Hand-over note after the visit to a furniture test house

They want a sofa durability test machine: it presses the seats and backs of a three-seat sofa, and one arm on either side, over and over to ANSI/BIFMA X5.4. Their own technicians change the sofa, set the machine to it and repair it. Plan for 60 machines a year.

**Test**
- 750 N on each seat, 400 N on each back and 300 N on the arm, measured at each press and held within 5%.
- 20 cycles a minute, clearing each seat by 100 mm and each back by 150 mm.
- Up to 100,000 cycles a test, day and night.

**Sofas**
- Up to 2,200 mm wide, 1,200 mm deep, 1,200 mm high and 200 kg.
- Seats 450 to 600 mm apart and 350 to 440 mm high.
- Backrests 350 to 600 mm behind the point where the seat is pressed. The push on them is set between level and 30 degrees downward.
- Arms 500 to 700 mm high.
- A sofa must not creep away under the pushes.

**Site**
- A dry indoor test room, closed to visitors, with some textile dust.
- Closed up for running, the machine must fit 3.7 by 2.2 m of floor under a 2.5 m ceiling.
- At most 700 kg. They move it around the room without a forklift.
- 220 V single phase and compressed air at 0.69 MPa are on the wall.

**Safety**
- After an emergency stop, or if power or air fails, nothing raised may come down on a technician's hands.

We can saw, machine, weld, bend sheet and tube, work wood and plastics, print parts, coat, and build electronics. Regular suppliers cover castings, forgings, mouldings, extrusions, springs, gears and standard components.

The designer's answer:

**What the sofa does to the machine**

The presses push against the sofa, and the sofa against the deck. The deck carries a 200 kg sofa, three seat presses and an arm press: 2,000 + 3 × 750 + 300 = 4,550 N. Back pushes set at 30 degrees add up to 600 N. The floor feels only the weights.

The back push is the harder case. It is only 400 N a place, but it acts far below whatever holds the press, and all three together shove the sofa rearward with 1,200 N.

**Air or electric drive**

Seven electric screw axes could do the work, but each would need a fast force loop to follow a sinking cushion. An air cylinder gives pressure times area wherever the cushion goes, and the site has air. I use seven cylinders, each with its own proportional regulator and load cell.

- **Seat:** 63 mm bore gives 3,117 mm² × 0.6 MPa = 1,870 N. The 44 kg head already supplies 430 N, so 750 N needs only 0.1 MPa. The return side pulls 1,680 N against that weight.
- **Back:** 50 mm bore would give 1,180 N at 0.6 MPa, too much for its guides. A regulator ending at 0.3 MPa limits it to 590 N.
- **Arm:** 40 mm bore gives 750 N; 300 N needs about 0.21 MPa, since the hanging parts add some 35 N of weight.

At full scale a seat cell sees at most 1,870 + 430 = 2,300 N, or 117% of its 200 kg rating. Its safe overload is 150%.

**A gantry with its posts drawn in**

Posts at the corners of the 3,160 × 1,960 mm base would leave top side members 1,800 mm long. I stand the posts 910 mm apart instead, around the stations. Deflection grows with length cubed, so corner posts would make those members bend almost eight times as much. The base runs on behind the rear posts to carry the sofa, which goes in from the rear, seat first.

At 60 machines a year, slotted 6063 profile, sawn and drilled in jigs, needs little tooling beyond those jigs and leaves slots for later brackets. The main frame is 80 × 80 mm, with welded braces at the posts. Nine joists carry two 3 mm stainless deck plates. The outer joists stand 220 mm apart, where sofa feet land, so the plate spans only 180 mm there.

Two stops behind the rear feet take the shove. Each slides 520 mm in depth and 360 mm sideways, and is clamped by M8 screws.

**Sliding the stations**

Two beams of 80 × 120 mm lie 300 mm apart. They are closed boxes because the back presses twist them, and an 8 mm plate at each end ties both by all six cores. Size 20 rails are screwed every 60 mm into a steel bar in the beam's slot.

Each station has four blocks. With the seat cylinder fully out the back push acts 0.99 m below them: 400 × 0.99 / 0.26 m between rails, over two blocks, is about 760 N each. That is light duty for this size. Levers clamp the carriages.

**Putting the back press on the seat head**

A separate back carriage would have to reach down through the space the seat press needs. The back cylinder therefore rides on the seat head and follows the cushion. The price is side load on the guides.

Four 25 mm hardened rods carry it. With the seat cylinder fully out the push acts 0.87 m below the bushings, so each rod takes 100 N × 0.87 m = 87 N m, or 57 MPa. Treated as free cantilevers they bend 5.5 mm. Two rods would double both figures. The ball bushings are triple length for this moment.

A slit crosshead clamps the rods, and circlips above and below it fix the head 280 mm under it. If the head could slide over 170 mm to set its height, it would drop that far when someone slackened the clamps with it raised. The ram's collar floats sideways under a cap, so the piston rod does not fight the guides. Two 20 mm rods beside the seat cell keep tilting moments out of it.

The back unit swings between two cheeks with curved clamp slots, 0 to 30 degrees. One 16 mm rod stops its pad turning.

**Pads and the arm press**

The seat pad is a domed plywood form about 370 × 450 mm, the back pad is 250 × 200 mm, and both are routed. The arm foot is a 200 mm acetal disc. All hang on 12 mm pins in bronze bushes and tilt freely to a stop. The seat pad's nose is its heavy end: free to hang 30 degrees down, it would reach 105 mm below the level face. The floor of its bracket therefore slopes up at the rear and stops the nose at 3 degrees, or 7 mm. Upward the nose keeps its 30 degrees, and that is the way a cushion pushes it, as most of the pad lies ahead of the pin.

The arm cylinder hangs from a 30 mm post that slides up and down in a clamp. Slackened, the clamp lets post and press drop by up to 390 mm, so the post must get a collar that is set first. A second post, with air outlets and sockets beside it, takes the press on the other side.

**Making the pieces**

Heads, crossheads and carriages are 6061 plate, with the fitting bores milled in one set-up so that rods and bushings line up. Castings would need patterns and the same boring. Rams, eyes and pins are turned C45, nickel plated. Covers, console and cabinet are laser-cut and bent sheet. Cylinders, cells, rails, bushings, valves and controls are bought, except the relay board.

**Air, cables and stopping**

Valves and regulators sit in a tray under the top frame, close to the cylinders. Tubes arch to the seat cylinders; conduits hang in loops to the heads, and their length has to be tried at the ends of travel. Cell leads have their own gland, away from the valve wiring, and a plug at each cell.

An emergency stop cuts the valves and dumps the main. A pilot-operated check in each seat cylinder's lower port then shuts and holds the head, even with its tube pulled off. Loss of power does the same. If the air fades slowly, the checks must shut before it falls to the 430 N / 2,803 mm² = 0.15 MPa that carries a head. Their closing pressure has to be specified, or a pressure switch added to the stop circuit. A bleed button lowers the head on purpose.

**Assembly and service**

The base is built first, then deck, side rails and braces. The top frame goes on whole, followed by rails, tray and carriages. Cylinders go in next, then rods and crossheads, and the bench-built heads are screwed on from below. Cabinet, console and air unit come last, then earth test, stop test and cell calibration. Three hatches open the tray without disturbing its tubes, and the cabinet door lifts off when open.

**Check against the brief**

- **Forces:** met; each cylinder exceeds its load. Holding within 5% is to be tested.
- **Rate:** to be tested. The seat pad's nose hangs 7 mm below its level face, so at 300 mm/s the strokes take 2 × (100 + 7 + 150) / 300 = 1.7 s of the 3 s cycle, before any cushion sinks. With the nose 105 mm down they would take 2.4 s.
- **100,000 cycles:** to be tested.
- **Sofa size:** met; 3,000 mm between posts, 1,417 mm under the rear beam and a base 1,960 mm deep.
- **Sofa weight:** not shown. The deck plate's bending under one foot, with 4,550 + 600 N on the deck, has to be worked out.
- **Seat spacing:** met, 385 to 650 mm about the middle.
- **Seat height:** met. The level pad reaches down to 150 mm above the deck. Raised, its level face would stand at 551 mm and its nose hangs 7 mm lower, so it clears the highest seat by 551 - 7 - 440 = 104 mm. A nose 105 mm down would clear it by only 6 mm.
- **Backrest distance:** reach met for a level push, from about 325 mm with the pad tilted to about 800 mm. At 30 degrees it is missed beyond about 520 mm, where the pad's lower edge runs into the seat. The 150 mm clearance is missed for backrests nearer than about 475 mm. More clearance needs the back unit further forward, which brings the steep pad onto the seat sooner; I ask the test house which matters more.
- **Back angle:** met, 0 to 30 degrees. At 30 degrees the guide rod needs the head at least 275 mm below the crosshead, and the circlips hold it at 280 mm.
- **Arm height:** met; the raised foot clears 790 mm and can be set down to 400 mm.
- **Sofa held:** to be tested. The two stops share 1,200 N. With 600 N at the end of a fully extended stop, the nearer deck screw must hold 600 × 590 / 220 = 1.6 kN; at 20 N m it grips with about 1.9 kN.
- **Space:** met, 3,276 × 1,968 × 2,230 mm with the heads up.
- **Mass:** met. A sum by assemblies gives about 590 kg, against 524 kg in the specification, so the first machine must be weighed. Six castors carry 200 kg each.
- **Supplies:** pressure and voltage met; the air is set to 0.6 of the 0.69 MPa, and 220 V feeds a 100 W power supply. The air used at 20 cycles a minute must be worked out and compared with the wall's flow, which I ask the test house for.
- **Dust:** open. The rail blocks are sealed, but the console's vent needs a filter and the 20 and 25 mm bushings need seals specified.
- **ANSI/BIFMA X5.4:** not shown; pads, pressing points and sequence must be compared with the standard before release.
- **Nothing drops:** missed for the arm press, which has no check, so its foot sinks when the main is dumped; back presses set downward may slide out too. The checks hold the seat heads once they are shut. The rod-end lines of the arm and back cylinders must each get a pilot-operated check in the tray, with four more pilot outlets on the distributor. These hold only while the tubes are on, so the arm foot is lowered before its press is unplugged. The stop circuit is to be tested on every machine.

The weak spots are my trade-offs: rods that flex most with the head fully down, and settings made by hand.

**Still to be drawn**

The model that follows has none of this yet:

- **Holds up release:** rod-end checks, the arm post's collar and the vent's filter. The checks' places in the tray, and the way of their pilot tubes past the valves and leads, have to be worked out.
- **Waits for the test house:** the back unit's place.

design.py (build123d, millimetres) builds the pieces and their assembly, and ends with product, the parts list, where each made piece names the folder of its shop programs. Its other words: bodies: what moves as one, the first standing still; joins: how the copies of a body hold; joints: a tree, each at 0 in the pose drawn; stops: copies that meet at the end of a range; cables: drawn only; order: each copy with the way it comes from, and how far; show: about six seconds of the product at work; carries: the load of its use; yearly: how many are made in a year; spec: the ratings, loads, sizes and flows of such a product; drives: what moves each axis; tools: tool points with their payload. Part 1 of 4:

FILE: design.py
"""Three-station pneumatic sofa durability tester: three seat presses, three back presses and one arm press under a profile gantry."""
import math
from collections import namedtuple

from build123d import *


X, Y, Z = Vector(1, 0, 0), Vector(0, 1, 0), Vector(0, 0, 1)
BOTH = (-1, 1)
ABOVE = (Align.CENTER, Align.CENTER, Align.MIN)
PITCH = {3: 0.5, 4: 0.7, 5: 0.8, 6: 1, 8: 1.25, 10: 1.5, 12: 1.75}
TAP_DRILL = {4: 3.3, 5: 4.2, 6: 5, 8: 6.8, 10: 8.5, 12: 10.2}
LEAD_IN = 0.5
EDGE_BREAK, LONG_EDGE = 0.3, 60  # on the cut edges that a hand meets, where a piece is too large to tumble
# A set of like holes. Kinds: clear (through), counterbore, seat (a counterbore with a lead-in), fit (reamed or bored through), tap (blind), tap through.
Holes = namedtuple("Holes", "kind d depth mouths way", defaults=[-Z])


def grid(dx, dy, z=0, y=0):
    """The corners of a rectangle of dx by dy; two points if one side is 0."""
    return sorted({(i * dx / 2 + 0, y + j * dy / 2, z) for i in BOTH for j in BOTH})


def packed(k, pitch):
    """Where the k-th line lies in a round bundle."""
    ring_number, first = (0, 0) if k == 0 else (1, 1) if k < 7 else (2, 7)
    angle = 2 * math.pi * (k - first) / max(6 * ring_number, 1)
    return ring_number * pitch * math.cos(angle), ring_number * pitch * math.sin(angle)


# ---- Slotted profile, 40 series, slot 8
CELL, PROFILE, CORE, CORE_THREAD = 40, 80, 6.8, 25
SLOT, LIP, SLOT_DEPTH, SLOT_NUT = 8.2, 2.2, 13.5, 20
CONNECTOR, KEY_HOLE, HEAD_HOLE = (30, 19, 2.5), 7, 16  # a butt joint's steel plate in the slot, and the holes for its key or screw
SLOTS = (-CELL / 2, CELL / 2)
CAP_PEG, DIAMOND_W, DIAMOND_LAND = (CORE + 0.04, 10), 5, 1  # an end cap's pegs
SLOT_HALF = [(SLOT / 2, 1), (SLOT / 2, -LIP), (10, -LIP), (10, -8.2), (4.7, -SLOT_DEPTH)]
CHAMBER_HALF = [(4.7, 13.5), (10.4, 7.8), (18, 7.8), (18, -7.8), (10.4, -7.8), (4.7, -13.5)]
CLOSED_HALF = [(9.5, -LIP), (9.5, -7.7), (3.7, -SLOT_DEPTH)]
LAND_HALF, BEAM_WEB = [(8, -6), (8, -7), (3, -12)], (30, 3)
# The rail beams are closed boxes against the back presses' twist. By (side, place): the thick clamping land, the rail's slot and the tray's slot
BEAM_SLOTS = {(0, 0): LAND_HALF, (0, 1): SLOT_HALF, (90, 0): SLOT_HALF}
STRIP_HALF = [(5.5, 1), (5.5, 0), (4.05, 0), (4.05, -LIP), (4.5, -LIP), (3.9, -3.4), (3.05, -3.4), (3.05, 0)]

# ---- Frame
WIDTH, DEPTH, DECK_Z, TOP_Z = 3160, 1960, 180, 1680
SPAN, SIDE_X, BASE_Z = WIDTH - 2 * PROFILE, (WIDTH - PROFILE) / 2, DECK_Z - PROFILE
POST_Y, POST_LENGTH = (250, 1240), TOP_Z - PROFILE - DECK_Z
FRONT_Y, MID_Y, BAY = POST_Y[0] - CELL, sum(POST_Y) / 2, POST_Y[1] - POST_Y[0] - PROFILE
SIDE_RAIL_Z = 930
JOIST_X, JOIST_LENGTH = (-1100, -880, -660, -440, 0, 440, 660, 880, 1100), DEPTH - 2 * PROFILE  # close where a sofa's feet stand
STATION_Y = 840
BEAM_OFFSET, BEAM_HEIGHT, BEAM_Z = 150, 120, 1660  # rail beams in front of and behind the stations
BEAM_PLATE, BEAM_PLATE_SCREWS, COUNTERSINK = (470, 140, 8), (-215, 0, 215), 18.4
BRACE, BRACE_WALL, BRACE_LENGTH, BRACE_ANGLE = 60, 2, 680, 30
TAB_WIDTH, TAB_T = 76, 6
BRACE_FOOT, BRACE_HEAD = (-45, 105, (60, 90)), (-70, 130, (85, 115))  # from, to and screw rows, from the tube's axis
CORNER, CORNER_T, CORNER_R, CORNER_ROWS = 320, 6, 280, (100, 180, 260)
DECK_T, DECK_LAP, DECK_GAP, DECK_SCREW_Y = 3, 10, 24, (160, 980, 1850)
STOP_LENGTH, SOFA_STOPS = 600, {"left": (-370, 1760), "right": (460, 1700)}  # the middle of each
STOP_JOISTS, STOP_RANGE, STOP_ANGLE = JOIST_X[5:7], (1240, 1760), (260, 40, 5)  # an angle in two deck slots carries each stop
STOP_SCREW_Y = (PROFILE + STOP_ANGLE[1]) / 2
CASTOR_PLATE, CASTOR_PLATE_SCREWS = (220, 80, 10), 180
CASTOR_X, CASTOR_SCREWS, CASTOR_TRAIL, WHEEL_D = -10, 46, 12, 63
FOOT_X, FOOT_TRAVEL, FOOT_HOLE = 70, 20, 14  # the foot's stud runs up into the profile

# ---- Slides: size 20 rails and blocks
RAIL_LENGTH, RAIL_W, RAIL_H, RAIL_PITCH, RAIL_HOLES, RAIL_GRIP = 2560, 20, 17.5, 60, 43, 9
RAIL_OFFSET = BEAM_OFFSET - CELL / 2
BLOCK_L, BLOCK_W, BLOCK_H, BLOCK_SCREWS, BLOCK_SPACING = 78, 44, 30, (36, 32), 240
BUFFER_D, BUFFER_H, BUFFER_GRIP, BUFFER_X = 30, 24, 15, 1300
CARRIAGE, CARRIAGE_T, CARRIAGE_EARS, EAR = 340, 15, 380, 30  # the ears meet before two seat pads do
CARRIAGE_Z = BEAM_Z + BLOCK_H + CARRIAGE_T
ARM_CARRIAGE_W, ARM_CARRIAGE_Y, ARM_LEVER_Y = 80, (-155, 200), BEAM_OFFSET + CELL / 2
THRUST_PAD, THRUST_FLOOR, THRUST_TIP, LEVER_LENGTHS = (20, 11), 5, (8, 7), {"Station lever": 32, "Arm lever": 50}  # DIN 6311 pad for M10
STATION_TRAVEL = 250

# ---- Air cylinders to ISO 15552: screw square, boss, body length without the stroke, rod, and G1/4 or G3/8 ports
G14, G38, PORT_PITCH, PORT_DEPTH = 13.16, 16.66, 1.337, 8
ROD_EXTENSION = 90  # ends the lift where the back unit clears the tray and its glands at every angle
Air = namedtuple("Air", "bore stroke side square screw rod thread pitch thread_length stand_out length spigot port")
SEAT_AIR = Air(63, 400, 76, 56.5, 8, 20, 16, 1.5, 32, 37 + ROD_EXTENSION, 121, 45, G38)
BACK_AIR = Air(50, 500, 62, 46.5, 8, 20, 16, 1.5, 32, 37, 106, 40, G14)
ARM_AIR = Air(40, 200, 52, 38, 6, 16, 12, 1.25, 24, 30, 105, 35, G14)
CAP, CAP_THREAD, SPIGOT_H, REAR_SPIGOT_H, SLEEVE_D = 30, 18, 12, 4, 12
ELBOW_Z, ELBOW_REACH, CHECK_PILOT, SWITCH_L, SWITCH_INSET, GROOVE = 14, 26, (20, 0, 34), 28, 22, (6, 2)
WORKING_MPA, FORCES = 0.6, {"seat": 750, "back": 400, "arm": 300}
FULL_SCALE_MPA = {"Seat": WORKING_MPA, "Back": 0.3, "Arm": WORKING_MPA}  # of the proportional regulators
LOAD_CELL, CELL_THREAD, STUD, RELIEF = (51, 25, 76), 17, 14, 3.5  # S-type cell, M12 at both ends
EYE_STUD, EYE_GAP, THIN_NUT = 24, 4.5, 6  # the eye is turned until its pin lies level, then locked against the cell by a thin nut
PLUG, PLUG_THREAD, PANEL_SOCKET_H = (11, 30), (8, 7), 3  # M8 x 1 round plugs to IEC 61076-2-104

# ---- Seat head
Bushing = namedtuple("Bushing", "bore outside length flange flange_t square screw above", defaults=[0])
ROD_BUSHING, BACK_BUSHING = Bushing(25, 45, 165, 53, 8, 39.6, 5), Bushing(16, 28, 37, 37, 6, 27, 4)
PAD_BUSHING = Bushing(20, 32, 80, 42, 8, 30.4, 5, 64)  # double length, to keep the pad's tilting moment out of the cell
ROD_D, ROD_LENGTH, ROD_GRID, ROD_SEAT = 25, 1180, (250, 100), 3
HEAD_PLATE = (300, 144, 20)
HEAD_DROP = 280  # from the crosshead down to the head plate; at 30 degrees the back unit's guide rod passes under the crosshead from 275
ROD_RING, ROD_CHAMFER = (30, 1.2), 0.5  # DIN 471 rings above and below the crosshead fix that height on all four rods
ROD_GROOVE = (24, 1.3)  # 0.1 over the standard's diameter, for one plunge of the wheel
PINCH_SLIT, PINCH_SPACING, PINCH_THREAD = 5, 44, 48  # a slit from bore to bore, drawn shut by two M8, clamps each pair of rods
RAM_D, RAM_LENGTH, RAM_COLLAR, RAM_THREAD = 28, 270, (36, 8), 27
COUPLING_D, COUPLING_H, COUPLING_SCREWS, FLOAT = 62, 14, 35, 1
PAD_BAR, PAD_ROD_D, PAD_ROD_LENGTH, PAD_ROD_SPACING = (250, 70, 20), 20, 260, 206
STEM_SCREWS, STEM_PILOT, DRIVER_HOLE = 36, 2, 13

# ---- Pad hinges. A tongue's coned end meets the floor of its clevis at the swing angle.
Tongue = namedtuple("Tongue", "d length end floor swing width cheek")
STEM, EYE, POST = Tongue(50, 76, 18, 22, 30, 24, 34), Tongue(30, 23, 15, 16, 12, 24, 21), Tongue(30, 470, 18, 20, 20, 16, 22)
Clevis = namedtuple("Clevis", "base drop lugs screws hole tongue")
SEAT_CLEVIS = Clevis((110, 110, 12), 36, (60, 40), (86, 86), 6.6, STEM)
BACK_CLEVIS = Clevis((150, 100, 10), 28, (60, 30), (120, 70), 6.6, EYE)
ARM_CLEVIS = Clevis((56, 56, 10), 75, (40, 26), (ARM_AIR.square, ARM_AIR.square), 6.6, POST)
FOOT_CLEVIS = Clevis(None, 110, (60, 50), None, None, EYE)
LUG_TOP, LUG_CHAMFER, SIDE_PLAY = 15, 7, 0.2
SEAT_DIP = 3  # how far the seat pad's heavy nose may drop; it may rise by the stem's whole swing
PIN_D, PIN_HEAD, PIN_GRIP, PIN_TIP, PIN_GROOVE, PIN_BUSH_D = 12, (18, 4), 60.2, 4, (9, 1.2), 16
# Seat pad: depth under its top
SEAT_PAD = [(0, [(0, 140), (85, 134), (155, 92), (185, 5), (179, -120), (166, -235), (135, -295), (85, -310), (40, -288), (17, -257), (0, -247)]),
            (20, [(0, 133), (82, 127), (150, 87), (178, 4), (172, -118), (159, -228), (131, -286), (86, -300), (44, -277), (19, -242), (0, -230)]),
            (40, [(0, 112), (72, 108), (135, 72), (160, 0), (153, -110), (140, -205), (120, -255), (86, -267), (52, -243), (24, -194), (0, -176)]),
            (54, [(0, 76), (58, 75), (110, 50), (132, -4), (127, -88), (117, -156), (103, -194), (82, -202), (57, -176), (28, -120), (0, -98)]),
            (60, [(0, 42), (48, 44), (88, 28), (106, -8), (104, -60), (98, -102), (88, -126), (74, -130), (56, -108), (29, -58), (0, -38)])]
BACK_PAD, BACK_PAD_FACE_R, BACK_PAD_CORNER, BACK_PAD_EDGE = (250, 200, 40), 450, 16, 8
PAD_SCREW, PAD_PILOT = 6.3, 4.5
FOOT_D, FOOT_H, FOOT_FACE_R, FOOT_EDGE, FOOT_THREAD, FOOT_STUD = 200, 32, 300, 8, 20, 35

# ---- Back unit
CHEEK, CHEEK_Y, CHEEK_SCREWS = (70, 100, 12), 37, 46
BACK_PIVOT, BACK_CLAMP_R, BACK_ANGLES, CLAMP_SLOT = (60, 65), 38, (0, 30), 9
MOUNT_W, MOUNT_Y, MOUNT_T = 80, (-50, 115), 30
GUIDE_OFFSET, GUIDE_D, GUIDE_LENGTH = 90, 16, 570
YOKE_W, YOKE_T = 36, 12
ADAPTER_AF, ADAPTER_LENGTH, ADAPTER_THREAD = 24, 33, 22

# ---- Arm unit
HOLDER, HOLDER_Y, HOLDER_SLIT, HOLDER_CLAMP_Y, HOLDER_SCREWS = (60, 80, 35), 2, 3, 29, (38, -25)
STOP_PIN, POST_PIN_BELOW_TOP = (5, 36), 12

# ---- The pose
Station = namedtuple("Station", "x lift back_angle conduit_side gland_x")
STATIONS = [Station(-400, 330, 18, -1, -625), Station(155, 85, 14, 1, 85), Station(635, 55, 16, 1, 850)]
ARM_POSTS, ARM_ANGLE = {"arm": (-615, 1490), "spare": (865, 1535)}, 10

# ---- Sheet metal
SHEET, BEND_R = 1.2, 1.5
TRAY_LENGTH, TRAY_Z, TRAY_H, TRAY_FLANGE, TRAY_T, TRAY_R = WIDTH - 2 * CORNER, 1500, 100, 32, 2, 5
TRAY_W = STATION_Y - BEAM_OFFSET - CELL - FRONT_Y
TRAY_Y, TRAY_SCREW_X, TRAY_GLAND_Y, OUTLET_Y = FRONT_Y + TRAY_W / 2, (-1200, -600, 0, 600, 1200), 340, 380
OUTLET_X, TRAY_FACE_HOLE = (-940, -905, 1100, 1135), (-65, 1522)
SOCKET_X = {"out": (-1005, 1170), "in": (-975, 1200), "cell": (-870, 1060)}  # for the arm press's three leads, on both sides
TRAY_EARTH, FRAME_EARTH_X = (1150, 335), 1420
LID_Y, LID_SCREW_X, LID_GLANDS = (258, 682), (-1150, 0, 1150), [(-350, 610), (50, 610), (840, 610)]
LID_SLOT = (7, 4.5)  # for the outer two screws in the rail beam
HATCH, HATCH_WINDOW, HATCH_SCREWS, HATCH_X, HATCH_Y = (790, 290), (740, 266), (766, 220), (-820, 0, 820), 437
VALVE_X = {"arm": -1060, "back 1": -760, "seat 1": -460, "seat 2": -60, "back 2": 170, "back 3": 540, "seat 3": 840}
VALVE_Y, VALVE_SCREWS, REGULATOR_SHIFT, REGULATOR_SCREWS = 500, 50, (90, 85), 36
BOX_X, BOX_Y, BOX_SCREWS, BOX_PITCH = (-1080, -500, 220, 660), 300, 170, 18
DISTRIBUTOR, DISTRIBUTOR_SCREWS, LANE, PILOT_Y = (1150, 630), 26, 11, 540
TRUNK_Y, TRUNK_Z = {"signal": 330, "cells": 420, "air": 590}, 1540
GLAND_D, GLAND_H, OUTLET_D, OUTLET_LENGTH, BUTTON_D = 32, 55, 16, 105, 22
HOLE_PLAY = 0.4
CONDUIT_D, TUBE_D, MAIN_D, PILOT_D, LEAD_D, WIRE_D = 24, 8, 12, 4, 4, 2.2
UNION, UNION_Z = (14, 42), 225  # in the tube to each seat cylinder's top, over the carriage
MULTICORE_D, SEAL_H, CONDUIT_BEND, BRANCH = 7, 15, 80, (13, 24)
# Holes in the glands' rubber inserts, as (u, v, diameter)
SEALS = {"air": [(0, 0, MAIN_D)], "signal": [*grid(8.5, 8.5, MULTICORE_D), (0, 0, WIRE_D)],
         "cells": [*((p.position.X, p.position.Y, LEAD_D) for p in PolarLocations(7, 7).local_locations), (0, 0, LEAD_D)],
         "lid": [*grid(9.2, 0, TUBE_D, 1), *grid(5.6, 0, LEAD_D, -7), (0, 8, PILOT_D)]}
TIE_Z, TOOTHED_T = (80, 150), {5: 0.6, 8: 0.8}
# How the free lengths hang, as (point, direction): the conduits to the heads and the arm, the tubes to the seat cylinders, the back cell's lead from its head
CONDUIT_LOOPS = [[((-530, 190, 1260), (-0.1, -0.1, -1)), ((-570, 385, 1155), (-0.1, 1, 0)), ((-560, 670, 1200), (0.2, 1, 0.1))],
                 [((220, 230, 1175), (0.35, 0.2, -1)), ((260, 500, 1025), (0.1, 1, -0.25))],
                 [((850, 210, 1195), (-0.15, 0, -1)), ((780, 405, 1015), (-0.2, 1, -0.4))]]
ARM_LOOP = [((-790, 560, 1145), (0.5, 0.85, 0))]
TUBE_LOOPS = {"in": [[((-350, 470, 1745), (-1, 0, -0.3)), ((-410, 630, 1765), (0, 1, 0.2))], [((100, 470, 1745), (1, 0.3, -0.3)), ((110, 630, 1770), (0, 1, 0.2))],
                     [((830, 465, 1745), (-1, 0, -0.3)), ((765, 620, 1770), (-0.5, 1, 0.2))]],
              "out": [[((-280, 520, 1760), (1, 0.3, -0.3)), ((-270, 600, 1765), (-0.7, 1, 0.3)), ((-445, 690, 1810), (-0.4, 1, 0.1))], [((-10, 580, 1830), (-1, 0.3, 0)), ((-110, 660, 1815), (0, 1, -0.2)), ((60, 770, 1830), (1, 0.2, 0))],
                      [((755, 510, 1880), (-1, 0.2, 0.1)), ((595, 720, 1865), (-0.2, 1, -0.6))]]}
CELL_LOOP = [((175, 300, 15), (0.3, 0.7, -0.6)), ((200, 260, -120), (0.2, -1, 0)), ((175, 90, 45), (-0.1, -1, 0.1)), ((168, -50, 15), (-0.2, -1, -0.1))]

# Console: x to the right, y up from its top edge, z out from its back
CONSOLE_X, CONSOLE_TOP, CONSOLE_DEPTH, CONSOLE_R = 1490, 1695, 124, 30
CONSOLE_HALF = [(200, 0), (200, -250), (156, -465)]
CONSOLE_H, CREASE, CREASE_ANGLE = -CONSOLE_HALF[-1][1], 355, 12
CONSOLE_BACK_T, CONSOLE_SCREW_Y, CONSOLE_SCREW_Z, CONSOLE_GLAND, CONSOLE_EARTH = 2, (-110, -210), 16, (-120, -290), (-70, -380)
SCREEN, SCREEN_CUTOUT, SCREEN_GLASS, SCREEN_Y = (286, 198), (262, 180), (240, 134), -123
SCREEN_CLIPS, CLIP_POCKET = 160, (12, 5, (-20, -17))
BUTTON_X, BUTTON_Y, ISOLATOR_X, STOP_X, LOWER_ROW = (-97, -33, 31), -249, -58, 40, -60
BEZEL_HALF, BEZEL_BAND, BEZEL_T = [(161, -5), (161, -255), (118, -298)], 8, 3
BEZEL_SCREWS = [(s * x, y) for s in BOTH for x, y in ((152, -15), (134, -268))]
VENT, VENT_CUTOUT, VENT_AT = (94, 44, 4), (70, 34), (-42, -CONSOLE_H, 62)
SHELF, SHELF_T, SHELF_SCREW = (80, 60, 50), 3, 34

# Cabinet: x to the rear, y up from its middle
CABINET, CABINET_Z, CABINET_FLANGE, CABINET_SCREWS = (1010, 690, 88), 1305, 18, (BAY + CELL, 500)
DOOR_RAIL, DOOR_GAP = 44, 2  # the shut door lies between two welded rails, so it lifts off its pins only when it is open
DOOR, HINGE_Y, HINGE_OFFSET, DOOR_SWING, LOCK_X = (986, CABINET[1] - 2 * (DOOR_RAIL + DOOR_GAP), 12), 220, 6, 156, 460
CABINET_GLANDS = {**{k: (TRUNK_Y[k] - MID_Y, TRUNK_Z - CABINET_Z) for k in TRUNK_Y}, "console": (-390, 100)}
CABINET_SPACER, KNUCKLE = 4, (10, 50)
FLOOR_GLANDS, INLET_X, INLET, FLOOR_Z, EARTH_STUD = (450, 390), -330, (27.4, 31.4), 42, (-400, -260)
DIN_RAILS, DIN_LENGTH, DIN_SCREWS, DIN_H = [(-140, 90), (240, 90), (-140, -110)], 370, 340, 7.5
DUCT, DUCT_AT, DUCT_SCREWS, DUCT_PITCH = (760, 60, 60), (50, -10), 700, 20
BOARD, BOARD_AT, BOARD_SCREWS, STANDOFF = (180, 80, 1.6), (200, -130), (170, 70), 8
BOARD_PLUGS, PLUG_PITCH = {"supply": (-40, 32, 2), "inputs": (22, 32, 8), "valves": (-20, -32, 8), "dump": (55, -32, 2)}, 5.08  # middle, pins
# Units on the rails: width, height, depth, rail, places
DIN_UNITS = {"Breaker": (36, 82, 68, 0, [-270]), "Power supply": (70, 90, 55, 0, [-190]), "Fuse terminal": (26, 72, 50, 0, [-130]),
             "Safety relay": (66, 90, 70, 0, [-70]), "PLC": (110, 90, 70, 1, [150]), "Weighing module": (39, 90, 60, 1, [230, 270, 310, 350]),
             "Analogue module": (39, 90, 60, 0, [-10]), "Terminal strip": (280, 50, 42, 2, [-150])}


# ======== Features that many pieces share

def at(x=0, y=0, z=0, up=Z, along=None):
    """A place whose z axis is up and whose x axis is along."""
    return Location(Plane((x, y, z), x_dir=along or (Y if abs(up.X) > 0.9 else X), z_dir=up))


def mirrored(half):
    """A whole outline, counter-clockwise, from its right half given from the top down."""
    return half[::-1] + [(-x, y) for x, y in half if x]


def peg(origin, way, d, length, mode=Mode.ADD):
    with Locations(at(*origin, way)):
        Cylinder(d / 2, length, align=ABOVE, mode=mode)


def bore(origin, way, d, depth):
    peg(origin, way, d, depth, Mode.SUBTRACT)


def block(xs, ys, zs, mode=Mode.ADD):
    """A box; each size is a pair of limits, or a width about the middle."""
    spans = [sorted(s) if isinstance(s, tuple) else (-s / 2, s / 2) for s in (xs, ys, zs)]
    with Locations(tuple(s[0] for s in spans)):
        Box(*(s[1] - s[0] for s in spans), align=Align.MIN, mode=mode)


def outline(points, plane=Plane.XY, radius=0):
    with BuildSketch(plane) as sketch:
        Polygon(*points, align=None)
        if radius:
            fillet(sketch.vertices(), radius)
    return sketch.sketch


def slab(w, h, zs, radius, y=0, mode=Mode.ADD):
    """A plate with round corners between two heights."""
    with BuildSketch(Plane.XY.offset(min(zs))) as sketch:
        with Locations((0, y)):
            RectangleRounded(w, h, radius)
    extrude(sketch.sketch, max(zs) - min(zs), mode=mode)


def hexagon(af, zs, mode=Mode.ADD):
    with BuildSketch(Plane.XY.offset(zs[0])) as sketch:
        RegularPolygon(af / 2, 6, major_radius=False)
    extrude(sketch.sketch, zs[1] - zs[0], mode=mode)


def turned(profile):
    revolve(outline(profile, Plane.XZ), Axis.Z)


def blind_thread(d, depth, pitch=None):
    """Half the section of a blind tapped hole from its mouth, as (radius, depth)."""
    core, drilled = (d - pitch if pitch else TAP_DRILL[d]) / 2, depth + 2.5 * (pitch or PITCH[d])
    return [(d / 2, 0), (d / 2, depth), (core, depth), (core, drilled), (0, drilled + 0.6 * core)]


def drill(sets):
    """Cuts sets of holes into the piece being built."""
    for kind, d, depth, mouths, way in sets:
        r = d / 2
        section = blind_thread(d, depth) if kind == "tap" else [*([(r + LEAD_IN, 0), (r, LEAD_IN)] if kind in ("fit", "seat") else [(r, 0)]), (r, depth), (0, depth)]
        with BuildPart() as cutter:
            turned([(0, 0), *section])
        with Locations(*(at(*mouth, way) for mouth in mouths)):
            add(cutter.part, mode=Mode.SUBTRACT)


def flange(root, outward, width, legs, t=SHEET, r=BEND_R, up=Z):
    """A folded edge that starts at root on the sheet's underside: legs of (angle, straight length), positive toward up."""
    plane = Plane(root, x_dir=outward, z_dir=outward.cross(up))
    here, heading = Vector(0, 0), 0
    with BuildSketch(plane) as section:
        for angle, length in legs:
            normal, turned_normal = Y.rotate(Axis.Z, heading), Y.rotate(Axis.Z, heading + angle)
            centre = here + normal * (r + t if angle > 0 else -r)
            under, over = ([centre + (p - centre).rotate(Axis.Z, angle * k / 2) for k in range(3)] for p in (here, here + normal * t))
            heading += angle
            here = under[2] + X.rotate(Axis.Z, heading) * length
            with BuildLine():
                ThreePointArc(*under)
                Polyline(under[2], here, here + turned_normal * t, over[2])
                ThreePointArc(*over)
                Line(over[0], under[0])
            make_face()
    extrude(section.sketch, width / 2, both=True)


def pan(w, h, height, returns=(0, 0, 0, 0), t=SHEET, r=BEND_R):
    """A folded pan; returns are inward flanges on its +x, +y, -x and -y walls. The y walls close the corners."""
    bend = t + r
    block(w - 2 * bend, h - 2 * bend, (0, t))
    for outward, reach, width, lip in zip((X, Y, -X, -Y), (w, h, w, h), (h, w, h, w), returns):
        legs = [(90, height - 2 * bend), (90, lip - bend)] if lip else [(90, height - bend)]
        flange(outward * (reach / 2 - bend), outward, width - 2 * bend - 2 * t, legs, t, r)
        with Locations(at(*(outward * (reach - t) / 2 + Z * (bend + t)), Z, outward)):
            Box(t, width - (2 * t + 1) * abs(outward.X), height - (bend + t) * (2 if lip else 1), align=ABOVE)


def cut_edges(piece, t):
    """The long straight edges of the narrow faces that the laser leaves in sheet of thickness t."""
    cuts = [face for face in piece.faces().filter_by(GeomType.PLANE) if 2 * face.area / face.outer_wire().length < t]
    return ShapeList(edge for face in cuts for edge in face.edges().filter_by(GeomType.LINE) if edge.length > LONG_EDGE)


def pan_edges(piece, h, t):
    """A pan's rims and its four outer corners, without the edges that face each other in the corner seams."""
    edges = cut_edges(piece, t)
    return edges - edges.filter_by(Axis.Z).filter_by_position(Axis.Y, (t - h) / 2, (h - t) / 2)


def break_edges(edges, size):
    """Runs on round the corner radii. With size 0 the piece stays as it leaves laser and brake."""
    if size:
        chamfer(edges, size)


# ======== Frame

# A length of profile. tapped: M8 in the cores at both ends. cross: (distance along, side) of the holes through which a key reaches a connector's screw
# in the far slot. drops: the same, where the screw itself drops through. feet: where a levelling foot's stud enters. taps: further tapped holes.
Bar = namedtuple("Bar", "cells length tapped cross feet drops slots taps", defaults=[(), (), (), None, ()])
RAIL_Y = (CELL, DEPTH - CELL)
BASE_LEFT, BASE_RIGHT = (Bar((2, 2), DEPTH, False, [(y + s, way) for ys, way in ((RAIL_Y, side * X), (POST_Y, Y)) for y in ys for s in SLOTS], RAIL_Y) for side in BOTH)
BASE_RAIL = Bar((2, 2), SPAN, True, [(SPAN / 2 + x, X) for x in JOIST_X], [SPAN / 2 + FOOT_X])
JOIST = Bar((1, 2), JOIST_LENGTH, True, [])
FRAME_POST = Bar((2, 2), POST_LENGTH, True, [(SIDE_RAIL_Z - DECK_Z, X)])
SIDE_RAIL = Bar((2, 1), BAY, True, [])
TOP_BEAM = Bar((2, 2), WIDTH, False, [(WIDTH / 2 + s * (SIDE_X + SLOTS[0]), X) for s in BOTH], drops=[(WIDTH / 2 + s * (SIDE_X + SLOTS[1]), Y) for s in BOTH])
TOP_SIDE = Bar((2, 2), BAY, True)
BEAM_LENGTH = SPAN - 2 * BEAM_PLATE[2]
RAIL_BEAM = Bar((2, 3), BEAM_LENGTH, True, slots=BEAM_SLOTS, taps=[Holes("tap", 4, 8, [(SLOTS[0], BEAM_HEIGHT / 2, BEAM_LENGTH / 2 + x) for x in LID_SCREW_X], -Y)])
SOFA_STOP = Bar((2, 1), STOP_LENGTH, False)


def profile_section(nx, ny, slots=None):
    with BuildSketch() as section:
        RectangleRounded(nx * CELL, ny * CELL, 3)
        with GridLocations(CELL, CELL, nx, ny):
            Circle(CORE / 2, mode=Mode.SUBTRACT)
        with GridLocations(nx * CELL - 10, ny * CELL - 10, 2, 2):
            Rectangle(5.6, 5.6, mode=Mode.SUBTRACT)
        if min(nx, ny) > 1:
            with GridLocations(CELL, CELL, nx - 1, ny - 1):
                Rectangle(28, 28, mode=Mode.SUBTRACT)
        for turn, along, across in ((0, nx, ny), (90, ny, nx), (180, nx, ny), (270, ny, nx)):
            for k in range(along):
                with Locations(Rot(0, 0, turn) * Pos((k - (along - 1) / 2) * CELL, across * CELL / 2)):
                    Polygon(*mirrored(slots.get((turn, k), CLOSED_HALF) if slots else SLOT_HALF), align=None, mode=Mode.SUBTRACT)
            if turn < 180 and across > 1:
                with Locations(Rot(0, 0, turn)), GridLocations(CELL, CELL, along, across - 1):
                    Polygon(*mirrored(CHAMBER_HALF), align=None, mode=Mode.SUBTRACT)
        if slots:
            with Locations((0, CELL)):
                Rectangle(*BEAM_WEB)  # ties the land to the rail's seat
    return section.sketch


def cores(bar):
    return [tuple(p.position)[:2] for p in GridLocations(CELL, CELL, *bar.cells).local_locations]


def cross_holes(bar):
    """Mouth, direction, diameter and depth of each hole across a profile; screws have one in every slot of that side."""
    holes = [(Y * CELL + Z * z, -Y, FOOT_HOLE, 6) for z in bar.feet]
    for z, side, d in [(*hole, KEY_HOLE) for hole in bar.cross] + [(*hole, HEAD_HOLE) for hole in bar.drops]:
        deep, wide = bar.cells if side.X else bar.cells[::-1]
        holes += [(side * deep * CELL / 2 + Z.cross(side) * (k - (wide - 1) / 2) * CELL + Z * z, -side, d, deep * CELL - 9) for k in range(wide)]
    return holes


def profile(bar):
    with BuildPart() as piece:
        extrude(profile_section(*bar.cells, bar.slots), bar.length)
        drill(bar.taps)
        if bar.tapped:
            drill([Holes("tap through", 8, CORE_THREAD, [(*c, z) for c in cores(bar)], way) for z, way in ((0, Z), (bar.length, -Z))])
        holes = cross_holes(bar)
        for d, depth in sorted({hole[2:] for hole in holes}):
            with Locations(*(at(*mouth, way) for mouth, way, *size in holes if size == [d, depth])):
                Cylinder(d / 2, depth, align=ABOVE, mode=Mode.SUBTRACT)
    return piece.part


def make_base_side_left():
    return profile(BASE_LEFT)


def make_base_side_right():
    return profile(BASE_RIGHT)


def make_base_rail():
    return profile(BASE_RAIL)


def make_joist():
    return profile(JOIST)


def make_post():
    return profile(FRAME_POST)


def make_side_rail():
    return profile(SIDE_RAIL)


def make_top_beam():
    return profile(TOP_BEAM)


def make_top_side():
    return profile(TOP_SIDE)


def make_rail_beam():
    return profile(RAIL_BEAM)


def make_sofa_stop():
    return profile(SOFA_STOP)


BEAM_PLATE_CORES = [(s * BEAM_OFFSET + x, BEAM_Z - TOP_Z - BEAM_HEIGHT / 2 + y, 0) for s in BOTH for x, y in cores(RAIL_BEAM)]
BEAM_PLATE_BOLTS = [(x, s - CELL, 0) for x in BEAM_PLATE_SCREWS for s in SLOTS]


def make_beam_plate(edge=EDGE_BREAK):
    """Ties the ends of both rail beams by all their cores. Its face z = 0 is bolted to the top side."""
    w, h, t = BEAM_PLATE
    with BuildPart() as piece:
        slab(w, h, (0, t), 8, -h / 2)
        drill([Holes("clear", 9, t, BEAM_PLATE_BOLTS, Z)])
        with Locations(*(at(*p, -Z) for p in BEAM_PLATE_CORES)):
            CounterSinkHole(4.5, COUNTERSINK / 2, t, 90)
        break_edges(cut_edges(piece, t), edge)
    return piece.part


STOP_SCREWS = STOP_JOISTS[1] - STOP_JOISTS[0]
STOP_ANGLE_HOLES = [Holes("clear", 9, STOP_ANGLE[2], grid(STOP_SCREWS, 0, y=STOP_ANGLE[1] / 2), Z), Holes("clear", 9, STOP_ANGLE[2], grid(STOP_SCREWS, 0, CELL / 2), Y)]


def make_stop_angle():
    length, leg, t = STOP_ANGLE
    with BuildPart() as piece:
        block(length, (0, leg), (0, t))
        block(length, (0, t), (0, leg))
        drill(STOP_ANGLE_HOLES)
    return piece.part


def make_slot_strip(length):
    with BuildPart() as piece:
        extrude(outline(mirrored(STRIP_HALF), Plane.YZ), length, dir=X)
    return piece.part


def make_slot_nut(d, neck=0):
    with BuildPart() as piece:
        extrude(outline(mirrored([(3.95, neck - 0.2), (3.95, -LIP), (9, -LIP), (9, -8), (6.5, -10.5)]), Plane.YZ), SLOT_NUT / 2, both=True)
        bore((0, 0, neck), -Z, d, SLOT_DEPTH + neck)
        with Locations((7, 0, 2 - SLOT_DEPTH)):
            Sphere(2)  # the sprung ball that keeps it where it is set
    return piece.part


def make_connector_plate():
    length, w, t = CONNECTOR
    with BuildPart() as piece:
        block(length, w, (0, t))
        bore((0, 0, 0), Z, 8.4, t)
    return piece.part


def end_cap(bar):
    """A round peg places it. A diamond peg in the farthest core keeps it square, and takes up the scatter of the cores' distance."""
    first, *_, last = cores(bar)
    d, length = CAP_PEG
    across = Plane((*last, 0), x_dir=Vector(last) - Vector(first), z_dir=Z)
    with BuildPart() as piece:
        for core in (first, last):
            peg((*core, 0), -Z, d, length)  # ribbed pegs
        chamfer(piece.edges().group_by(Axis.Z)[0], LEAD_IN)
        with BuildSketch(across):
            Circle(d)
            Polygon(*mirrored([(DIAMOND_LAND / 2, d), (DIAMOND_LAND / 2, d / 2), (DIAMOND_W / 2, 0), (DIAMOND_LAND / 2, -d / 2), (DIAMOND_LAND / 2, -d)]), align=None, mode=Mode.SUBTRACT)
        extrude(amount=length, dir=-Z, mode=Mode.SUBTRACT)
        slab(bar.cells[0] * CELL, bar.cells[1] * CELL, (0, 4), 3)
    return piece.part


def make_brace():
    with BuildPart() as piece:
        block(BRACE, BRACE, (-BRACE, BRACE_LENGTH + BRACE))
        block(BRACE - 2 * BRACE_WALL, BRACE - 2 * BRACE_WALL, (-BRACE, BRACE_LENGTH + BRACE), Mode.SUBTRACT)
        split(bisect_by=Plane((0, 0, 0), z_dir=Z.rotate(Axis.Y, BRACE_ANGLE)))
        split(bisect_by=Plane((0, 0, BRACE_LENGTH), z_dir=X.rotate(Axis.Y, BRACE_ANGLE)))
    return piece.part


def brace_tab(start, end, rows):
    with BuildPart() as piece:
        slab(TAB_WIDTH, end - start, (0, TAB_T), 4, (start + end) / 2)
        drill([Holes("clear", 9, TAB_T, [(0, 0, TAB_T)] + [(s, y, TAB_T) for s in SLOTS for y in rows])])  # the middle hole vents the tube
    return piece.part


def make_brace_foot():
    return brace_tab(*BRACE_FOOT)


def make_brace_head():
    return brace_tab(*BRACE_HEAD)


CORNER_HOLES = [(row, CELL + s) for row in CORNER_ROWS for s in SLOTS]


def make_corner_plate(edge=EDGE_BREAK):
    with BuildPart() as piece:
        with BuildSketch() as sketch:
            with BuildLine():
                Polyline((PROFILE, CORNER), (0, CORNER), (0, 0), (CORNER, 0), (CORNER, PROFILE))
                RadiusArc((CORNER, PROFILE), (PROFILE, CORNER), CORNER_R)
            make_face()
            fillet(sketch.vertices(), 3)
            with Locations(*CORNER_HOLES, *(p[::-1] for p in CORNER_HOLES)):
                Circle(4.5, mode=Mode.SUBTRACT)
        extrude(amount=CORNER_T)
        break_edges(cut_edges(piece, CORNER_T), edge)
    return piece.part


BRACE_RUN = TAB_T + BRACE_LENGTH * math.sin(math.radians(BRACE_ANGLE))
BRACE_RISE = TAB_T + BRACE_LENGTH * math.cos(math.radians(BRACE_ANGLE))
BRACE_CLEAR = round(BRACE_RUN + BRACE_FOOT[0])


def make_deck_plate(edge=EDGE_BREAK):
    with BuildPart() as piece:
        with BuildSketch() as sketch:
            with Locations((DECK_GAP / 2, PROFILE - DECK_LAP)):
                Rectangle(SPAN / 2 + DECK_LAP - DECK_GAP / 2, JOIST_LENGTH + 2 * DECK_LAP, align=Align.MIN)
            for y, length in ((POST_Y[0], PROFILE), (POST_Y[1], PROFILE), (MID_Y, BAY - 2 * BRACE_CLEAR)):
                with Locations((SIDE_X, y)):
                    Rectangle(PROFILE + 2, length + 4, mode=Mode.SUBTRACT)
            fillet(sketch.vertices(), 2)
            with Locations(*((x, y) for x in JOIST_X if x > 0 for y in DECK_SCREW_Y)):
                Circle(4.5, mode=Mode.SUBTRACT)
            with Locations(*((x, sum(STOP_RANGE) / 2 + STOP_SCREW_Y) for x in STOP_JOISTS)):
                RectangleRounded(10, STOP_RANGE[1] - STOP_RANGE[0] + SLOT_NUT, 1, mode=Mode.SUBTRACT)
        extrude(amount=DECK_T)
        break_edges(cut_edges(piece, DECK_T), edge)  # on both faces: the left plate is the right one turned over
    return piece.part


CASTOR_HOLES = [(CASTOR_X + x, y, 0) for x, y, _ in grid(CASTOR_SCREWS, CASTOR_SCREWS)]
CASTOR_PLATE_TAPS = [Holes("tap through", 6, CASTOR_PLATE[2], CASTOR_HOLES, Z), Holes("tap through", 12, CASTOR_PLATE[2], [(FOOT_X, 0, 0)], Z)]
CASTOR_H = BASE_Z - CASTOR_PLATE[2]


def make_castor_plate():
    w, h, t = CASTOR_PLATE
    with BuildPart() as piece:
        slab(w, h, (0, t), 5)
        drill([Holes("clear", 10, t, grid(CASTOR_PLATE_SCREWS, CELL, t)), *CASTOR_PLATE_TAPS])
    return piece.part


def make_castor_fork():
    axle = WHEEL_D / 2 - CASTOR_H
    with BuildPart() as piece:
        extrude(outline([(-26, -16), (-CASTOR_TRAIL - 12, axle - 10), (-CASTOR_TRAIL + 10, axle - 10), (24, -16)], Plane.XZ, 5), 17, both=True)
        block(80, 29, (-CASTOR_H, -21), Mode.SUBTRACT)
        peg((0, 0, 0), -Z, 48, 17)
        slab(60, 60, (-4, 0), 6)
        peg((-CASTOR_TRAIL, -19, axle), Y, 10, 38)
        drill([Holes("clear", 6.6, 4, grid(CASTOR_SCREWS, CASTOR_SCREWS))])
    return piece.part


def make_castor_wheel():
    with BuildPart() as piece:
        Cylinder(WHEEL_D / 2, 28)
        fillet(piece.edges().filter_by(GeomType.CIRCLE), 5)
        Hole(5.05)
    return piece.part


def make_levelling_foot():
    with BuildPart() as piece:
        turned([(0, 0), (30, 0), (30, 8), (12, 22), (6, 22), (6, BASE_Z + FOOT_TRAVEL), (0, BASE_Z + FOOT_TRAVEL)])
        hexagon(19, (22, 31))
    return piece.part


# ======== Slides

RAIL_HOLE_X = [(k - RAIL_HOLES // 2) * RAIL_PITCH for k in range(RAIL_HOLES)]


def rail_section(play=0):
    w = RAIL_W / 2 + play
    return mirrored([(w, RAIL_H + play), (w, 14), (w - 2.5, 11.5), (w - 2.5, 8.5), (w, 6), (w, 0)])


def make_linear_rail():
    with BuildPart() as piece:
        extrude(outline(rail_section(), Plane.YZ), RAIL_LENGTH / 2, both=True)
        with Locations(*((x, 0, RAIL_H) for x in RAIL_HOLE_X)):
            CounterBoreHole(3, 4.75, RAIL_H - RAIL_GRIP, RAIL_H)
    return piece.part


def make_slot_bar():
    """One long nut under each rail, for a screw in every hole."""
    with BuildPart() as piece:
        extrude(outline(mirrored([(3.95, -0.2), (3.95, -LIP), (7.5, -LIP), (7.5, -6)]), Plane.YZ), RAIL_LENGTH / 2, both=True)
        drill([Holes("tap through", 5, SLOT_DEPTH, [(x, 0, 0) for x in RAIL_HOLE_X])])
    return piece.part


def make_rail_block():
    with BuildPart() as piece:
        block(52, BLOCK_W, (4.6, BLOCK_H))
        block(BLOCK_L, BLOCK_W - 2, (5, BLOCK_H - 1))
        extrude(outline(rail_section(0.01), Plane.YZ), BLOCK_L, both=True, mode=Mode.SUBTRACT)
        drill([Holes("counterbore", 5, 7, grid(*BLOCK_SCREWS, BLOCK_H))])
    return piece.part


def make_rail_buffer():
    with BuildPart() as piece:
        turned([(4.5, 0), (BUFFER_D / 2, 0), (BUFFER_D / 2, BUFFER_H - 1), (BUFFER_D / 2 - 1, BUFFER_H), (7.5, BUFFER_H), (7.5, BUFFER_GRIP), (4.5, BUFFER_GRIP)])
    return piece.part


def around(centres, dx, dy):
    return [(x + u, y + v, z) for x, y, z in centres for u, v, _ in grid(dx, dy)]


ORIGIN = [(0, 0, 0)]
STATION_BLOCKS, ARM_BLOCKS, RODS = grid(BLOCK_SPACING, 2 * RAIL_OFFSET), grid(0, 2 * RAIL_OFFSET), grid(*ROD_GRID)
STATION_LEVERS, ARM_LEVERS = grid(0, 2 * RAIL_OFFSET), [(0, ARM_LEVER_Y, 0)]  # over the steel rails; over the rear beam's thick land
HOLDER_HOLES = grid(HOLDER_SCREWS[0], 0, y=HOLDER_SCREWS[1])
CARRIAGE_HOLES = [Holes("clear", 5.5, CARRIAGE_T, around(STATION_BLOCKS, *BLOCK_SCREWS)), Holes("clear", 9, CARRIAGE_T, grid(SEAT_AIR.square, SEAT_AIR.square)),
                  Holes("fit", ROD_BUSHING.outside, CARRIAGE_T, RODS), Holes("fit", SEAT_AIR.spigot, CARRIAGE_T, ORIGIN),
                  Holes("tap through", 5, CARRIAGE_T, around(RODS, ROD_BUSHING.square, ROD_BUSHING.square)), Holes("tap through", 10, CARRIAGE_T, STATION_LEVERS)]
ARM_CARRIAGE_HOLES = [Holes("clear", 5.5, CARRIAGE_T, around(ARM_BLOCKS, *BLOCK_SCREWS)), Holes("clear", POST.d + 2, CARRIAGE_T, ORIGIN),
                      Holes("tap through", 8, CARRIAGE_T, HOLDER_HOLES), Holes("tap through", 10, CARRIAGE_T, ARM_LEVERS)]


def make_carriage():
    half, ears = CARRIAGE / 2, CARRIAGE_EARS / 2
    with BuildPart() as piece:
        extrude(outline(mirrored([(half, half), (half, -half), (ears, -half), (ears, -half - EAR)]), radius=9), CARRIAGE_T, dir=-Z)
        drill(CARRIAGE_HOLES)
    return piece.part


def make_arm_carriage():
    front, rear = ARM_CARRIAGE_Y
    with BuildPart() as piece:
        slab(ARM_CARRIAGE_W, rear - front, (-CARRIAGE_T, 0), 6, (front + rear) / 2)
        drill(ARM_CARRIAGE_HOLES)
    return piece.part


def clamp_lever(length):
    tip, neck = THRUST_TIP[0] / 2, THRUST_TIP[1]
    with BuildPart() as piece:
        turned([(0, 0), (tip, 0), (tip, neck), (5, neck), (5, length), (9, length), (11, length + 6), (10, length + 20), (0, length + 20)])
        extrude(outline([(0, length + 7), (80, length + 13), (80, length + 20), (0, length + 18)], Plane.XZ, 2), 5.5, both=True)
    return piece.part


def make_thrust_pad():
    r, h = THRUST_PAD[0] / 2, THRUST_PAD[1]
    with BuildPart() as piece:
        turned([(0, 0), (r, 0), (r, 3), (7.5, 5), (7.5, h), (0, h)])
        bore((0, 0, THRUST_FLOOR), Z, THRUST_TIP[0] + 0.1, h)
    return piece.part


def ball_bushing(size):
    with BuildPart() as piece:
        peg((0, 0, size.flange_t + size.above), -Z, size.outside - 0.02, size.length)
        chamfer(piece.edges().sort_by(Axis.Z)[0], LEAD_IN)
        slab(size.flange, size.flange, (0, size.flange_t), 4)
        bore((0, 0, size.flange_t + size.above), -Z, size.bore + 0.04, size.length)
        drill([Holes("clear", size.screw + 0.5, size.flange_t, grid(size.square, size.square, size.flange_t))])
    return piece.part


# ======== Air cylinders: the rod leaves the face z = 0 downward, the ports face -y

def body_length(air):
    return air.length + air.stroke


def cylinder_cap(air, rod_end, sleeves=False):
    with BuildPart() as piece:
        slab(air.side, air.side, (0, CAP), 6)
        face, inward = (0, Z) if rod_end else (CAP, -Z)
        if rod_end:
            peg((0, 0, 0), -Z, air.spigot - 0.1, SPIGOT_H)
            chamfer(piece.edges().sort_by(Axis.Z)[0], 1)
            bore((0, 0, CAP), -Z, air.rod + 0.06, CAP + SPIGOT_H)
        else:
            peg((0, 0, CAP), Z, air.spigot - 0.1, REAR_SPIGOT_H)
            chamfer(piece.edges().sort_by(Axis.Z)[-1], LEAD_IN)
            bore((0, 0, CAP), Z, air.spigot - 6, REAR_SPIGOT_H)
        bore((0, 0, CAP - face), -inward, air.rod + 6, 20)
        bore((0, -air.side / 2, CAP / 2), Y, 6, air.side / 2)
        bore((0, -air.side / 2, CAP / 2), Y, air.port, PORT_DEPTH + 2)
        drill([Holes("counterbore", SLEEVE_D if sleeves else air.screw, CAP_THREAD, grid(air.square, air.square, face), inward)])
    return piece.part


def make_cap_sleeve():
    """One of the four bright sleeve screws in a back cylinder's rear cap."""
    with BuildPart() as piece:
        peg((0, 0, 0), -Z, SLEEVE_D, CAP_THREAD)
        hexagon(6, (-5, 0), Mode.SUBTRACT)
    return piece.part


def cylinder_barrel(air):
    with BuildPart() as piece:
        with BuildSketch():
            Circle(air.bore / 2 + 3.5)
            with GridLocations(air.square, air.square, 2, 2):
                Circle(air.screw / 2 + 2.5)
            Rectangle(air.side, GROOVE[0] + 5)
            with GridLocations(air.side, 0, 2, 1):
                Rectangle(2 * GROOVE[1], GROOVE[0], mode=Mode.SUBTRACT)
            Circle(air.bore / 2, mode=Mode.SUBTRACT)
        extrude(amount=body_length(air) - 2 * CAP)
    return piece.part


def cylinder_piston(air):
    """Piston and rod, from the shoulder behind the rod's thread."""
    length = air.length - 2 * CAP
    with BuildPart() as piece:
        peg((0, 0, 0), -Z, air.thread, air.thread_length)
        chamfer(piece.edges().sort_by(Axis.Z)[0], 1)
        peg((0, 0, 0), Z, air.rod, air.stand_out + CAP + air.stroke)
        peg((0, 0, air.stand_out + CAP + air.stroke), Z, air.bore - 1.5, length)
        for z in (3, length / 2 - 2.5, length - 8):  # two seals and the wear band
            peg((0, 0, air.stand_out + CAP + air.stroke + z), Z, air.bore - 0.06, 5)
    return piece.part


def flow_control(port, check=False):
    """A banjo elbow with its throttle; with check, a pilot-operated check valve and its bleed button stand on it."""
    across, top = math.ceil(port) + 3, 42 if check else 22
    with BuildPart() as piece:
        peg((0, 0, 0), -Z, port, PORT_DEPTH)
        hexagon(across, (0, 5))
        peg((0, 0, 5), Z, across - 1, top - 5)
        peg((0, 0, top), Z, 11, 6)
        if check:
            socket(CHECK_PILOT, X, PILOT_D)
        peg((0, 0, ELBOW_Z), X, 14, ELBOW_REACH)
        bore((ELBOW_REACH, 0, ELBOW_Z), -X, TUBE_D, 14)
        bore((0, 0, ELBOW_Z), X, 5, 14)
        bore((0, 0, -PORT_DEPTH), Z, 6, PORT_DEPTH + ELBOW_Z + 3)
    return piece.part


def make_end_switch():
    with BuildPart() as piece:
        slab(SWITCH_L, GROOVE[0], (0, 7), 1)
    return piece.part


def make_load_cell():
    w, t, h = LOAD_CELL
    with BuildPart() as piece:
        block(w, t, (-h, 0))
        for s in BOTH:
            with BuildSketch(Plane.XZ):
                with Locations((s * 14, -h / 2 + s * 17.5)):
                    SlotOverall(w + 4, 5)
            extrude(amount=t, both=True, mode=Mode.SUBTRACT)
            bore((0, s * t / 2, -h / 2), -s * Y, 22, 1)
            bore((0, 0, -h / 2 + s * h / 2), -s * Z, 12, CELL_THREAD)
        peg((w / 2, 0, -h / 2), X, *PLUG_THREAD)
    return piece.part


def make_lead_plug():
    r, length = PLUG[0] / 2, PLUG[1]
    with BuildPart() as piece:
        turned([(0, 0), (r, 0), (r, 10), (r - 1, 11), (r - 1, length - 8), (LEAD_D / 2 + 0.8, length), (0, length)])
        bore((0, 0, 0), Z, PLUG_THREAD[0], PLUG_THREAD[1] + 2)
    return piece.part


# ======== Seat head

# The grooves' lower flanks, from the rod's lower end
ROD_GROOVE_Z = (ROD_SEAT + HEAD_DROP - HEAD_PLATE[2] - ROD_RING[1], ROD_SEAT + HEAD_DROP)
GUIDE_ROD_TAP, ROD_THREAD = Holes("tap", 10, 26, ORIGIN, Z), 22


def make_guide_rod():
    with BuildPart() as piece:
        Cylinder(ROD_D / 2, ROD_LENGTH, align=ABOVE)
        chamfer(piece.edges().filter_by(GeomType.CIRCLE), ROD_CHAMFER)
        for z in ROD_GROOVE_Z:
            bore((0, 0, z), Z, ROD_D, ROD_GROOVE[1])
            peg((0, 0, z), Z, *ROD_GROOVE)
        drill([GUIDE_ROD_TAP])
    return piece.part


def make_rod_ring():
    outside, t = ROD_RING
    with BuildPart() as piece:
        with BuildSketch():
            Circle(outside / 2)
            with Locations((0, outside / 2 - 1)):
                RectangleRounded(11, 6, 2)
                Rectangle(2, 8, mode=Mode.SUBTRACT)
                with GridLocations(6.5, 0, 2, 1):
                    Circle(1, mode=Mode.SUBTRACT)
            Circle(ROD_GROOVE[0] / 2, mode=Mode.SUBTRACT)
        extrude(amount=t)
    return piece.part


def short_rod(d, length):
    with BuildPart() as piece:
        Cylinder(d / 2, length, align=ABOVE)
        chamfer(piece.edges().filter_by(GeomType.CIRCLE), 1)
        drill([Holes("tap", 8, ROD_THREAD, ORIGIN, Z)])
    return piece.part


def make_pad_rod():
    return short_rod(PAD_ROD_D, PAD_ROD_LENGTH)


def make_back_guide_rod():
    return short_rod(GUIDE_D, GUIDE_LENGTH)


RAM_PROFILE = [(RAM_COLLAR[0] / 2 - 1, 0), (RAM_COLLAR[0] / 2, 1), (RAM_COLLAR[0] / 2, RAM_COLLAR[1]), (RAM_D / 2, RAM_COLLAR[1]), (RAM_D / 2, RAM_LENGTH - 1), (RAM_D / 2 - 1, RAM_LENGTH)]


def make_ram():
    with BuildPart() as piece:
        turned([(0, 0), *RAM_PROFILE, *((r, RAM_LENGTH - z) for r, z in blind_thread(SEAT_AIR.thread, RAM_THREAD, SEAT_AIR.pitch))])
    return piece.part


COUPLING_HOLES = [Holes("clear", 5.5, COUPLING_H, grid(COUPLING_SCREWS, COUPLING_SCREWS, COUPLING_H))]

COUPLING_BORE = [(RAM_COLLAR[0] / 2 + FLOAT + LEAD_IN, 0), (RAM_COLLAR[0] / 2 + FLOAT, LEAD_IN), (RAM_COLLAR[0] / 2 + FLOAT, RAM_COLLAR[1] + 0.05),
                 (RAM_D / 2 + FLOAT, RAM_COLLAR[1] + 0.05), (RAM_D / 2 + FLOAT, COUPLING_H)]


def make_coupling_cap():
    """The ram's collar floats sideways under this cap, so the piston rod doesn't fight the guide rods."""
    with BuildPart() as piece:
        turned([*COUPLING_BORE, (COUPLING_D / 2 - 1, COUPLING_H), (COUPLING_D / 2, COUPLING_H - 1), (COUPLING_D / 2, 0)])
        drill(COUPLING_HOLES)
    return piece.part


PLATE_T = HEAD_PLATE[2]
PINCH_JAW = (HEAD_PLATE[0] - ROD_GRID[0] - PINCH_SLIT) / 2
PINCH_SCREWS = {s: [(s * HEAD_PLATE[0] / 2, y, z) for _, y, z in grid(0, PINCH_SPACING, -PLATE_T / 2)] for s in BOTH}
CHEEK_X = (MOUNT_W + CHEEK[2]) / 2
CHEEK_FEET, PAD_RODS = grid(2 * CHEEK_X, CHEEK_SCREWS, y=CHEEK_Y), grid(PAD_ROD_SPACING, 0)
SUNK = {6: (11, 7), 8: (15, 9), 10: (18, 11), 12: (20, 13)}  # counterbores for ISO 4762 heads
CLEAR = {6: 6.6, 8: 9, 10: 11, 12: 13.5}


def lowered(points, by):
    return [(x, y, z - by) for x, y, z in points]


def sunk(d, t, points, from_below=False):
    """Screw holes through a plate whose top is z = 0, with their counterbores."""
    return [Holes("clear", CLEAR[d], t, points), Holes("counterbore", *SUNK[d], lowered(points, t * from_below), Z if from_below else -Z)]


CROSSHEAD_HOLES = [Holes("fit", ROD_D + 0.06, PLATE_T, RODS), Holes("tap through", 5, PLATE_T, grid(COUPLING_SCREWS, COUPLING_SCREWS)),
                   *(Holes(*size, PINCH_SCREWS[s], -s * X) for s in BOTH for size in (("clear", 9, PINCH_JAW), ("tap", 8, PINCH_THREAD)))]
PAD_BUSHING_SCREWS = around(PAD_RODS, PAD_BUSHING.square, PAD_BUSHING.square)
HEAD_PLATE_HOLES = [*sunk(10, PLATE_T, RODS, True), Holes("seat", ROD_D + 0.1, ROD_SEAT, RODS), *sunk(12, PLATE_T, ORIGIN),
                    *sunk(6, PLATE_T, CHEEK_FEET, True), Holes("fit", PAD_BUSHING.outside, PLATE_T, PAD_RODS), Holes("tap", 5, 14, PAD_BUSHING_SCREWS)]
PAD_BAR_HOLES = [*sunk(8, PAD_BAR[2], PAD_RODS, True), Holes("seat", PAD_ROD_D + 0.1, ROD_SEAT, PAD_RODS), Holes("clear", CLEAR[12], PAD_BAR[2], ORIGIN),
                 Holes("counterbore", SUNK[12][0], SUNK[12][1] + STEM_PILOT, lowered(ORIGIN, PAD_BAR[2]), Z),
                 *sunk(6, PAD_BAR[2], grid(0, STEM_SCREWS)), Holes("counterbore", STEM.d + 0.1, STEM_PILOT, lowered(ORIGIN, PAD_BAR[2]), Z),
                 Holes("clear", DRIVER_HOLE, PAD_BAR[2], CHEEK_FEET[::2])]  # the driver passes these to the cheeks' front screws


def plate(w, h, t, holes, radius=5, y=0):
    with BuildPart() as piece:
        slab(w, h, (-t, 0), radius, y)
        drill(holes)
    return piece.part


def make_crosshead():
    with BuildPart() as piece:
        add(plate(*HEAD_PLATE, CROSSHEAD_HOLES))
        with Locations(*grid(ROD_GRID[0], 0)):
            block(PINCH_SLIT, ROD_GRID[1], (-PLATE_T, 0), Mode.SUBTRACT)
    return piece.part


def make_head_plate():
    return plate(*HEAD_PLATE, HEAD_PLATE_HOLES)


def make_pad_bar():
    return plate(*PAD_BAR, PAD_BAR_HOLES)


def ring(inside, outside, length):
    with BuildPart() as piece:
        Cylinder(outside / 2, length, align=ABOVE)
        Hole(inside / 2)
    return piece.part


# ======== Pad hinges and pads: the pin lies along x through the origin

def tongue_end(tongue):
    """The coned end, from its flat tip out to the bar."""
    swing = math.radians(tongue.swing)
    tip = (tongue.floor - tongue.end * math.cos(swing)) / math.sin(swing)
    return [(tip, -tongue.end), (tongue.d / 2, (tongue.d / 2 - tip) * math.tan(swing) - tongue.end)]


def stud_profile(z, length=STUD):
    """An M12 stud for a load cell, on a shoulder at z, with its thread relief."""
    return [(4.7, z), (4.7, z + RELIEF), (6, z + RELIEF), (6, z + length - 1.2), (4.8, z + length), (0, z + length)]


def tongue_piece(tongue, top, holes):
    with BuildPart() as piece:
        turned([(0, -tongue.end), *tongue_end(tongue), (tongue.d / 2, tongue.length - LEAD_IN), (tongue.d / 2 - LEAD_IN, tongue.length), *top])
        for s in BOTH:
            block((s * tongue.width / 2, s * tongue.d), tongue.d, (-tongue.end, tongue.cheek), Mode.SUBTRACT)
        drill(holes)
    return piece.part


STEM_HOLES = [Holes("fit", PIN_BUSH_D, STEM.width, [(STEM.width / 2, 0, 0)], -X), Holes("tap", 6, 17, grid(0, STEM_SCREWS, STEM.length))]
EYE_HOLES = [Holes("fit", PIN_BUSH_D, EYE.width, [(EYE.width / 2, 0, 0)], -X)]
ARM_POST_HOLES = [Holes("clear", 10.4, POST.width, [(POST.width / 2, 0, 0)], -X), Holes("clear", STOP_PIN[0], POST.d, [(POST.d / 2, 0, POST.length - POST_PIN_BELOW_TOP)], -X)]


def make_pad_stem():
    return tongue_piece(STEM, [(0, STEM.length)], STEM_HOLES)


def make_cell_eye():
    return tongue_piece(EYE, stud_profile(EYE.length, EYE_STUD), EYE_HOLES)


def make_arm_post():
    return tongue_piece(POST, [(0, POST.length)], ARM_POST_HOLES)


def clevis_gap(size):
    """The arm fork is drawn shut on its post; the others swing freely."""
    return size.tongue.width + (0.06 if size is ARM_CLEVIS else 2 * SIDE_PLAY)


def clevis_holes(size):
    across = size.lugs[0]
    lug = (across - clevis_gap(size)) / 2
    pin = [Holes("fit", PIN_D, across, [(across / 2, 0, 0)], -X)]
    if size is ARM_CLEVIS:
        pin = [Holes("clear", 10.5, lug, [(across / 2, 0, 0)], -X), Holes("tap through", 10, lug, [(-across / 2, 0, 0)], X),
               Holes("seat", ARM_AIR.spigot, REAR_SPIGOT_H + 0.5, [(0, 0, -size.drop)], Z)]
    if not size.base:
        return [*pin, Holes("tap", 12, FOOT_THREAD, [(0, 0, -size.drop)], Z)]
    return [*pin, Holes("clear", size.hole, size.base[2], grid(*size.screws, -size.drop), Z)]


def clevis(size):
    with BuildPart() as piece:
        block(*size.lugs, (-size.drop, LUG_TOP))
        chamfer(piece.edges().filter_by(Axis.X).group_by(Axis.Z)[-1], LUG_CHAMFER)
        block(clevis_gap(size), size.lugs[1], (-size.tongue.floor, LUG_TOP), Mode.SUBTRACT)
        if size.base:
            slab(*size.base[:2], (-size.drop, size.base[2] - size.drop), 4)
        drill(clevis_holes(size))
    return piece.part


def make_seat_bracket():
    """Its floor slopes up at the rear, where it meets the stem's cone as soon as the pad's nose has dropped by SEAT_DIP."""
    slope, floor, rear = math.radians(STEM.swing - SEAT_DIP), STEM.floor, SEAT_CLEVIS.lugs[1] / 2
    start, top = floor * math.tan(slope / 2), (rear * math.sin(slope) - floor) / math.cos(slope)
    with BuildPart() as piece:
        add(clevis(SEAT_CLEVIS))
        extrude(outline([(start, -floor - 1), (rear, -floor - 1), (rear, top), (start, -floor)], Plane.YZ), clevis_gap(SEAT_CLEVIS) / 2 + 1, both=True)
    return piece.part


def make_back_bracket():
    return clevis(BACK_CLEVIS)
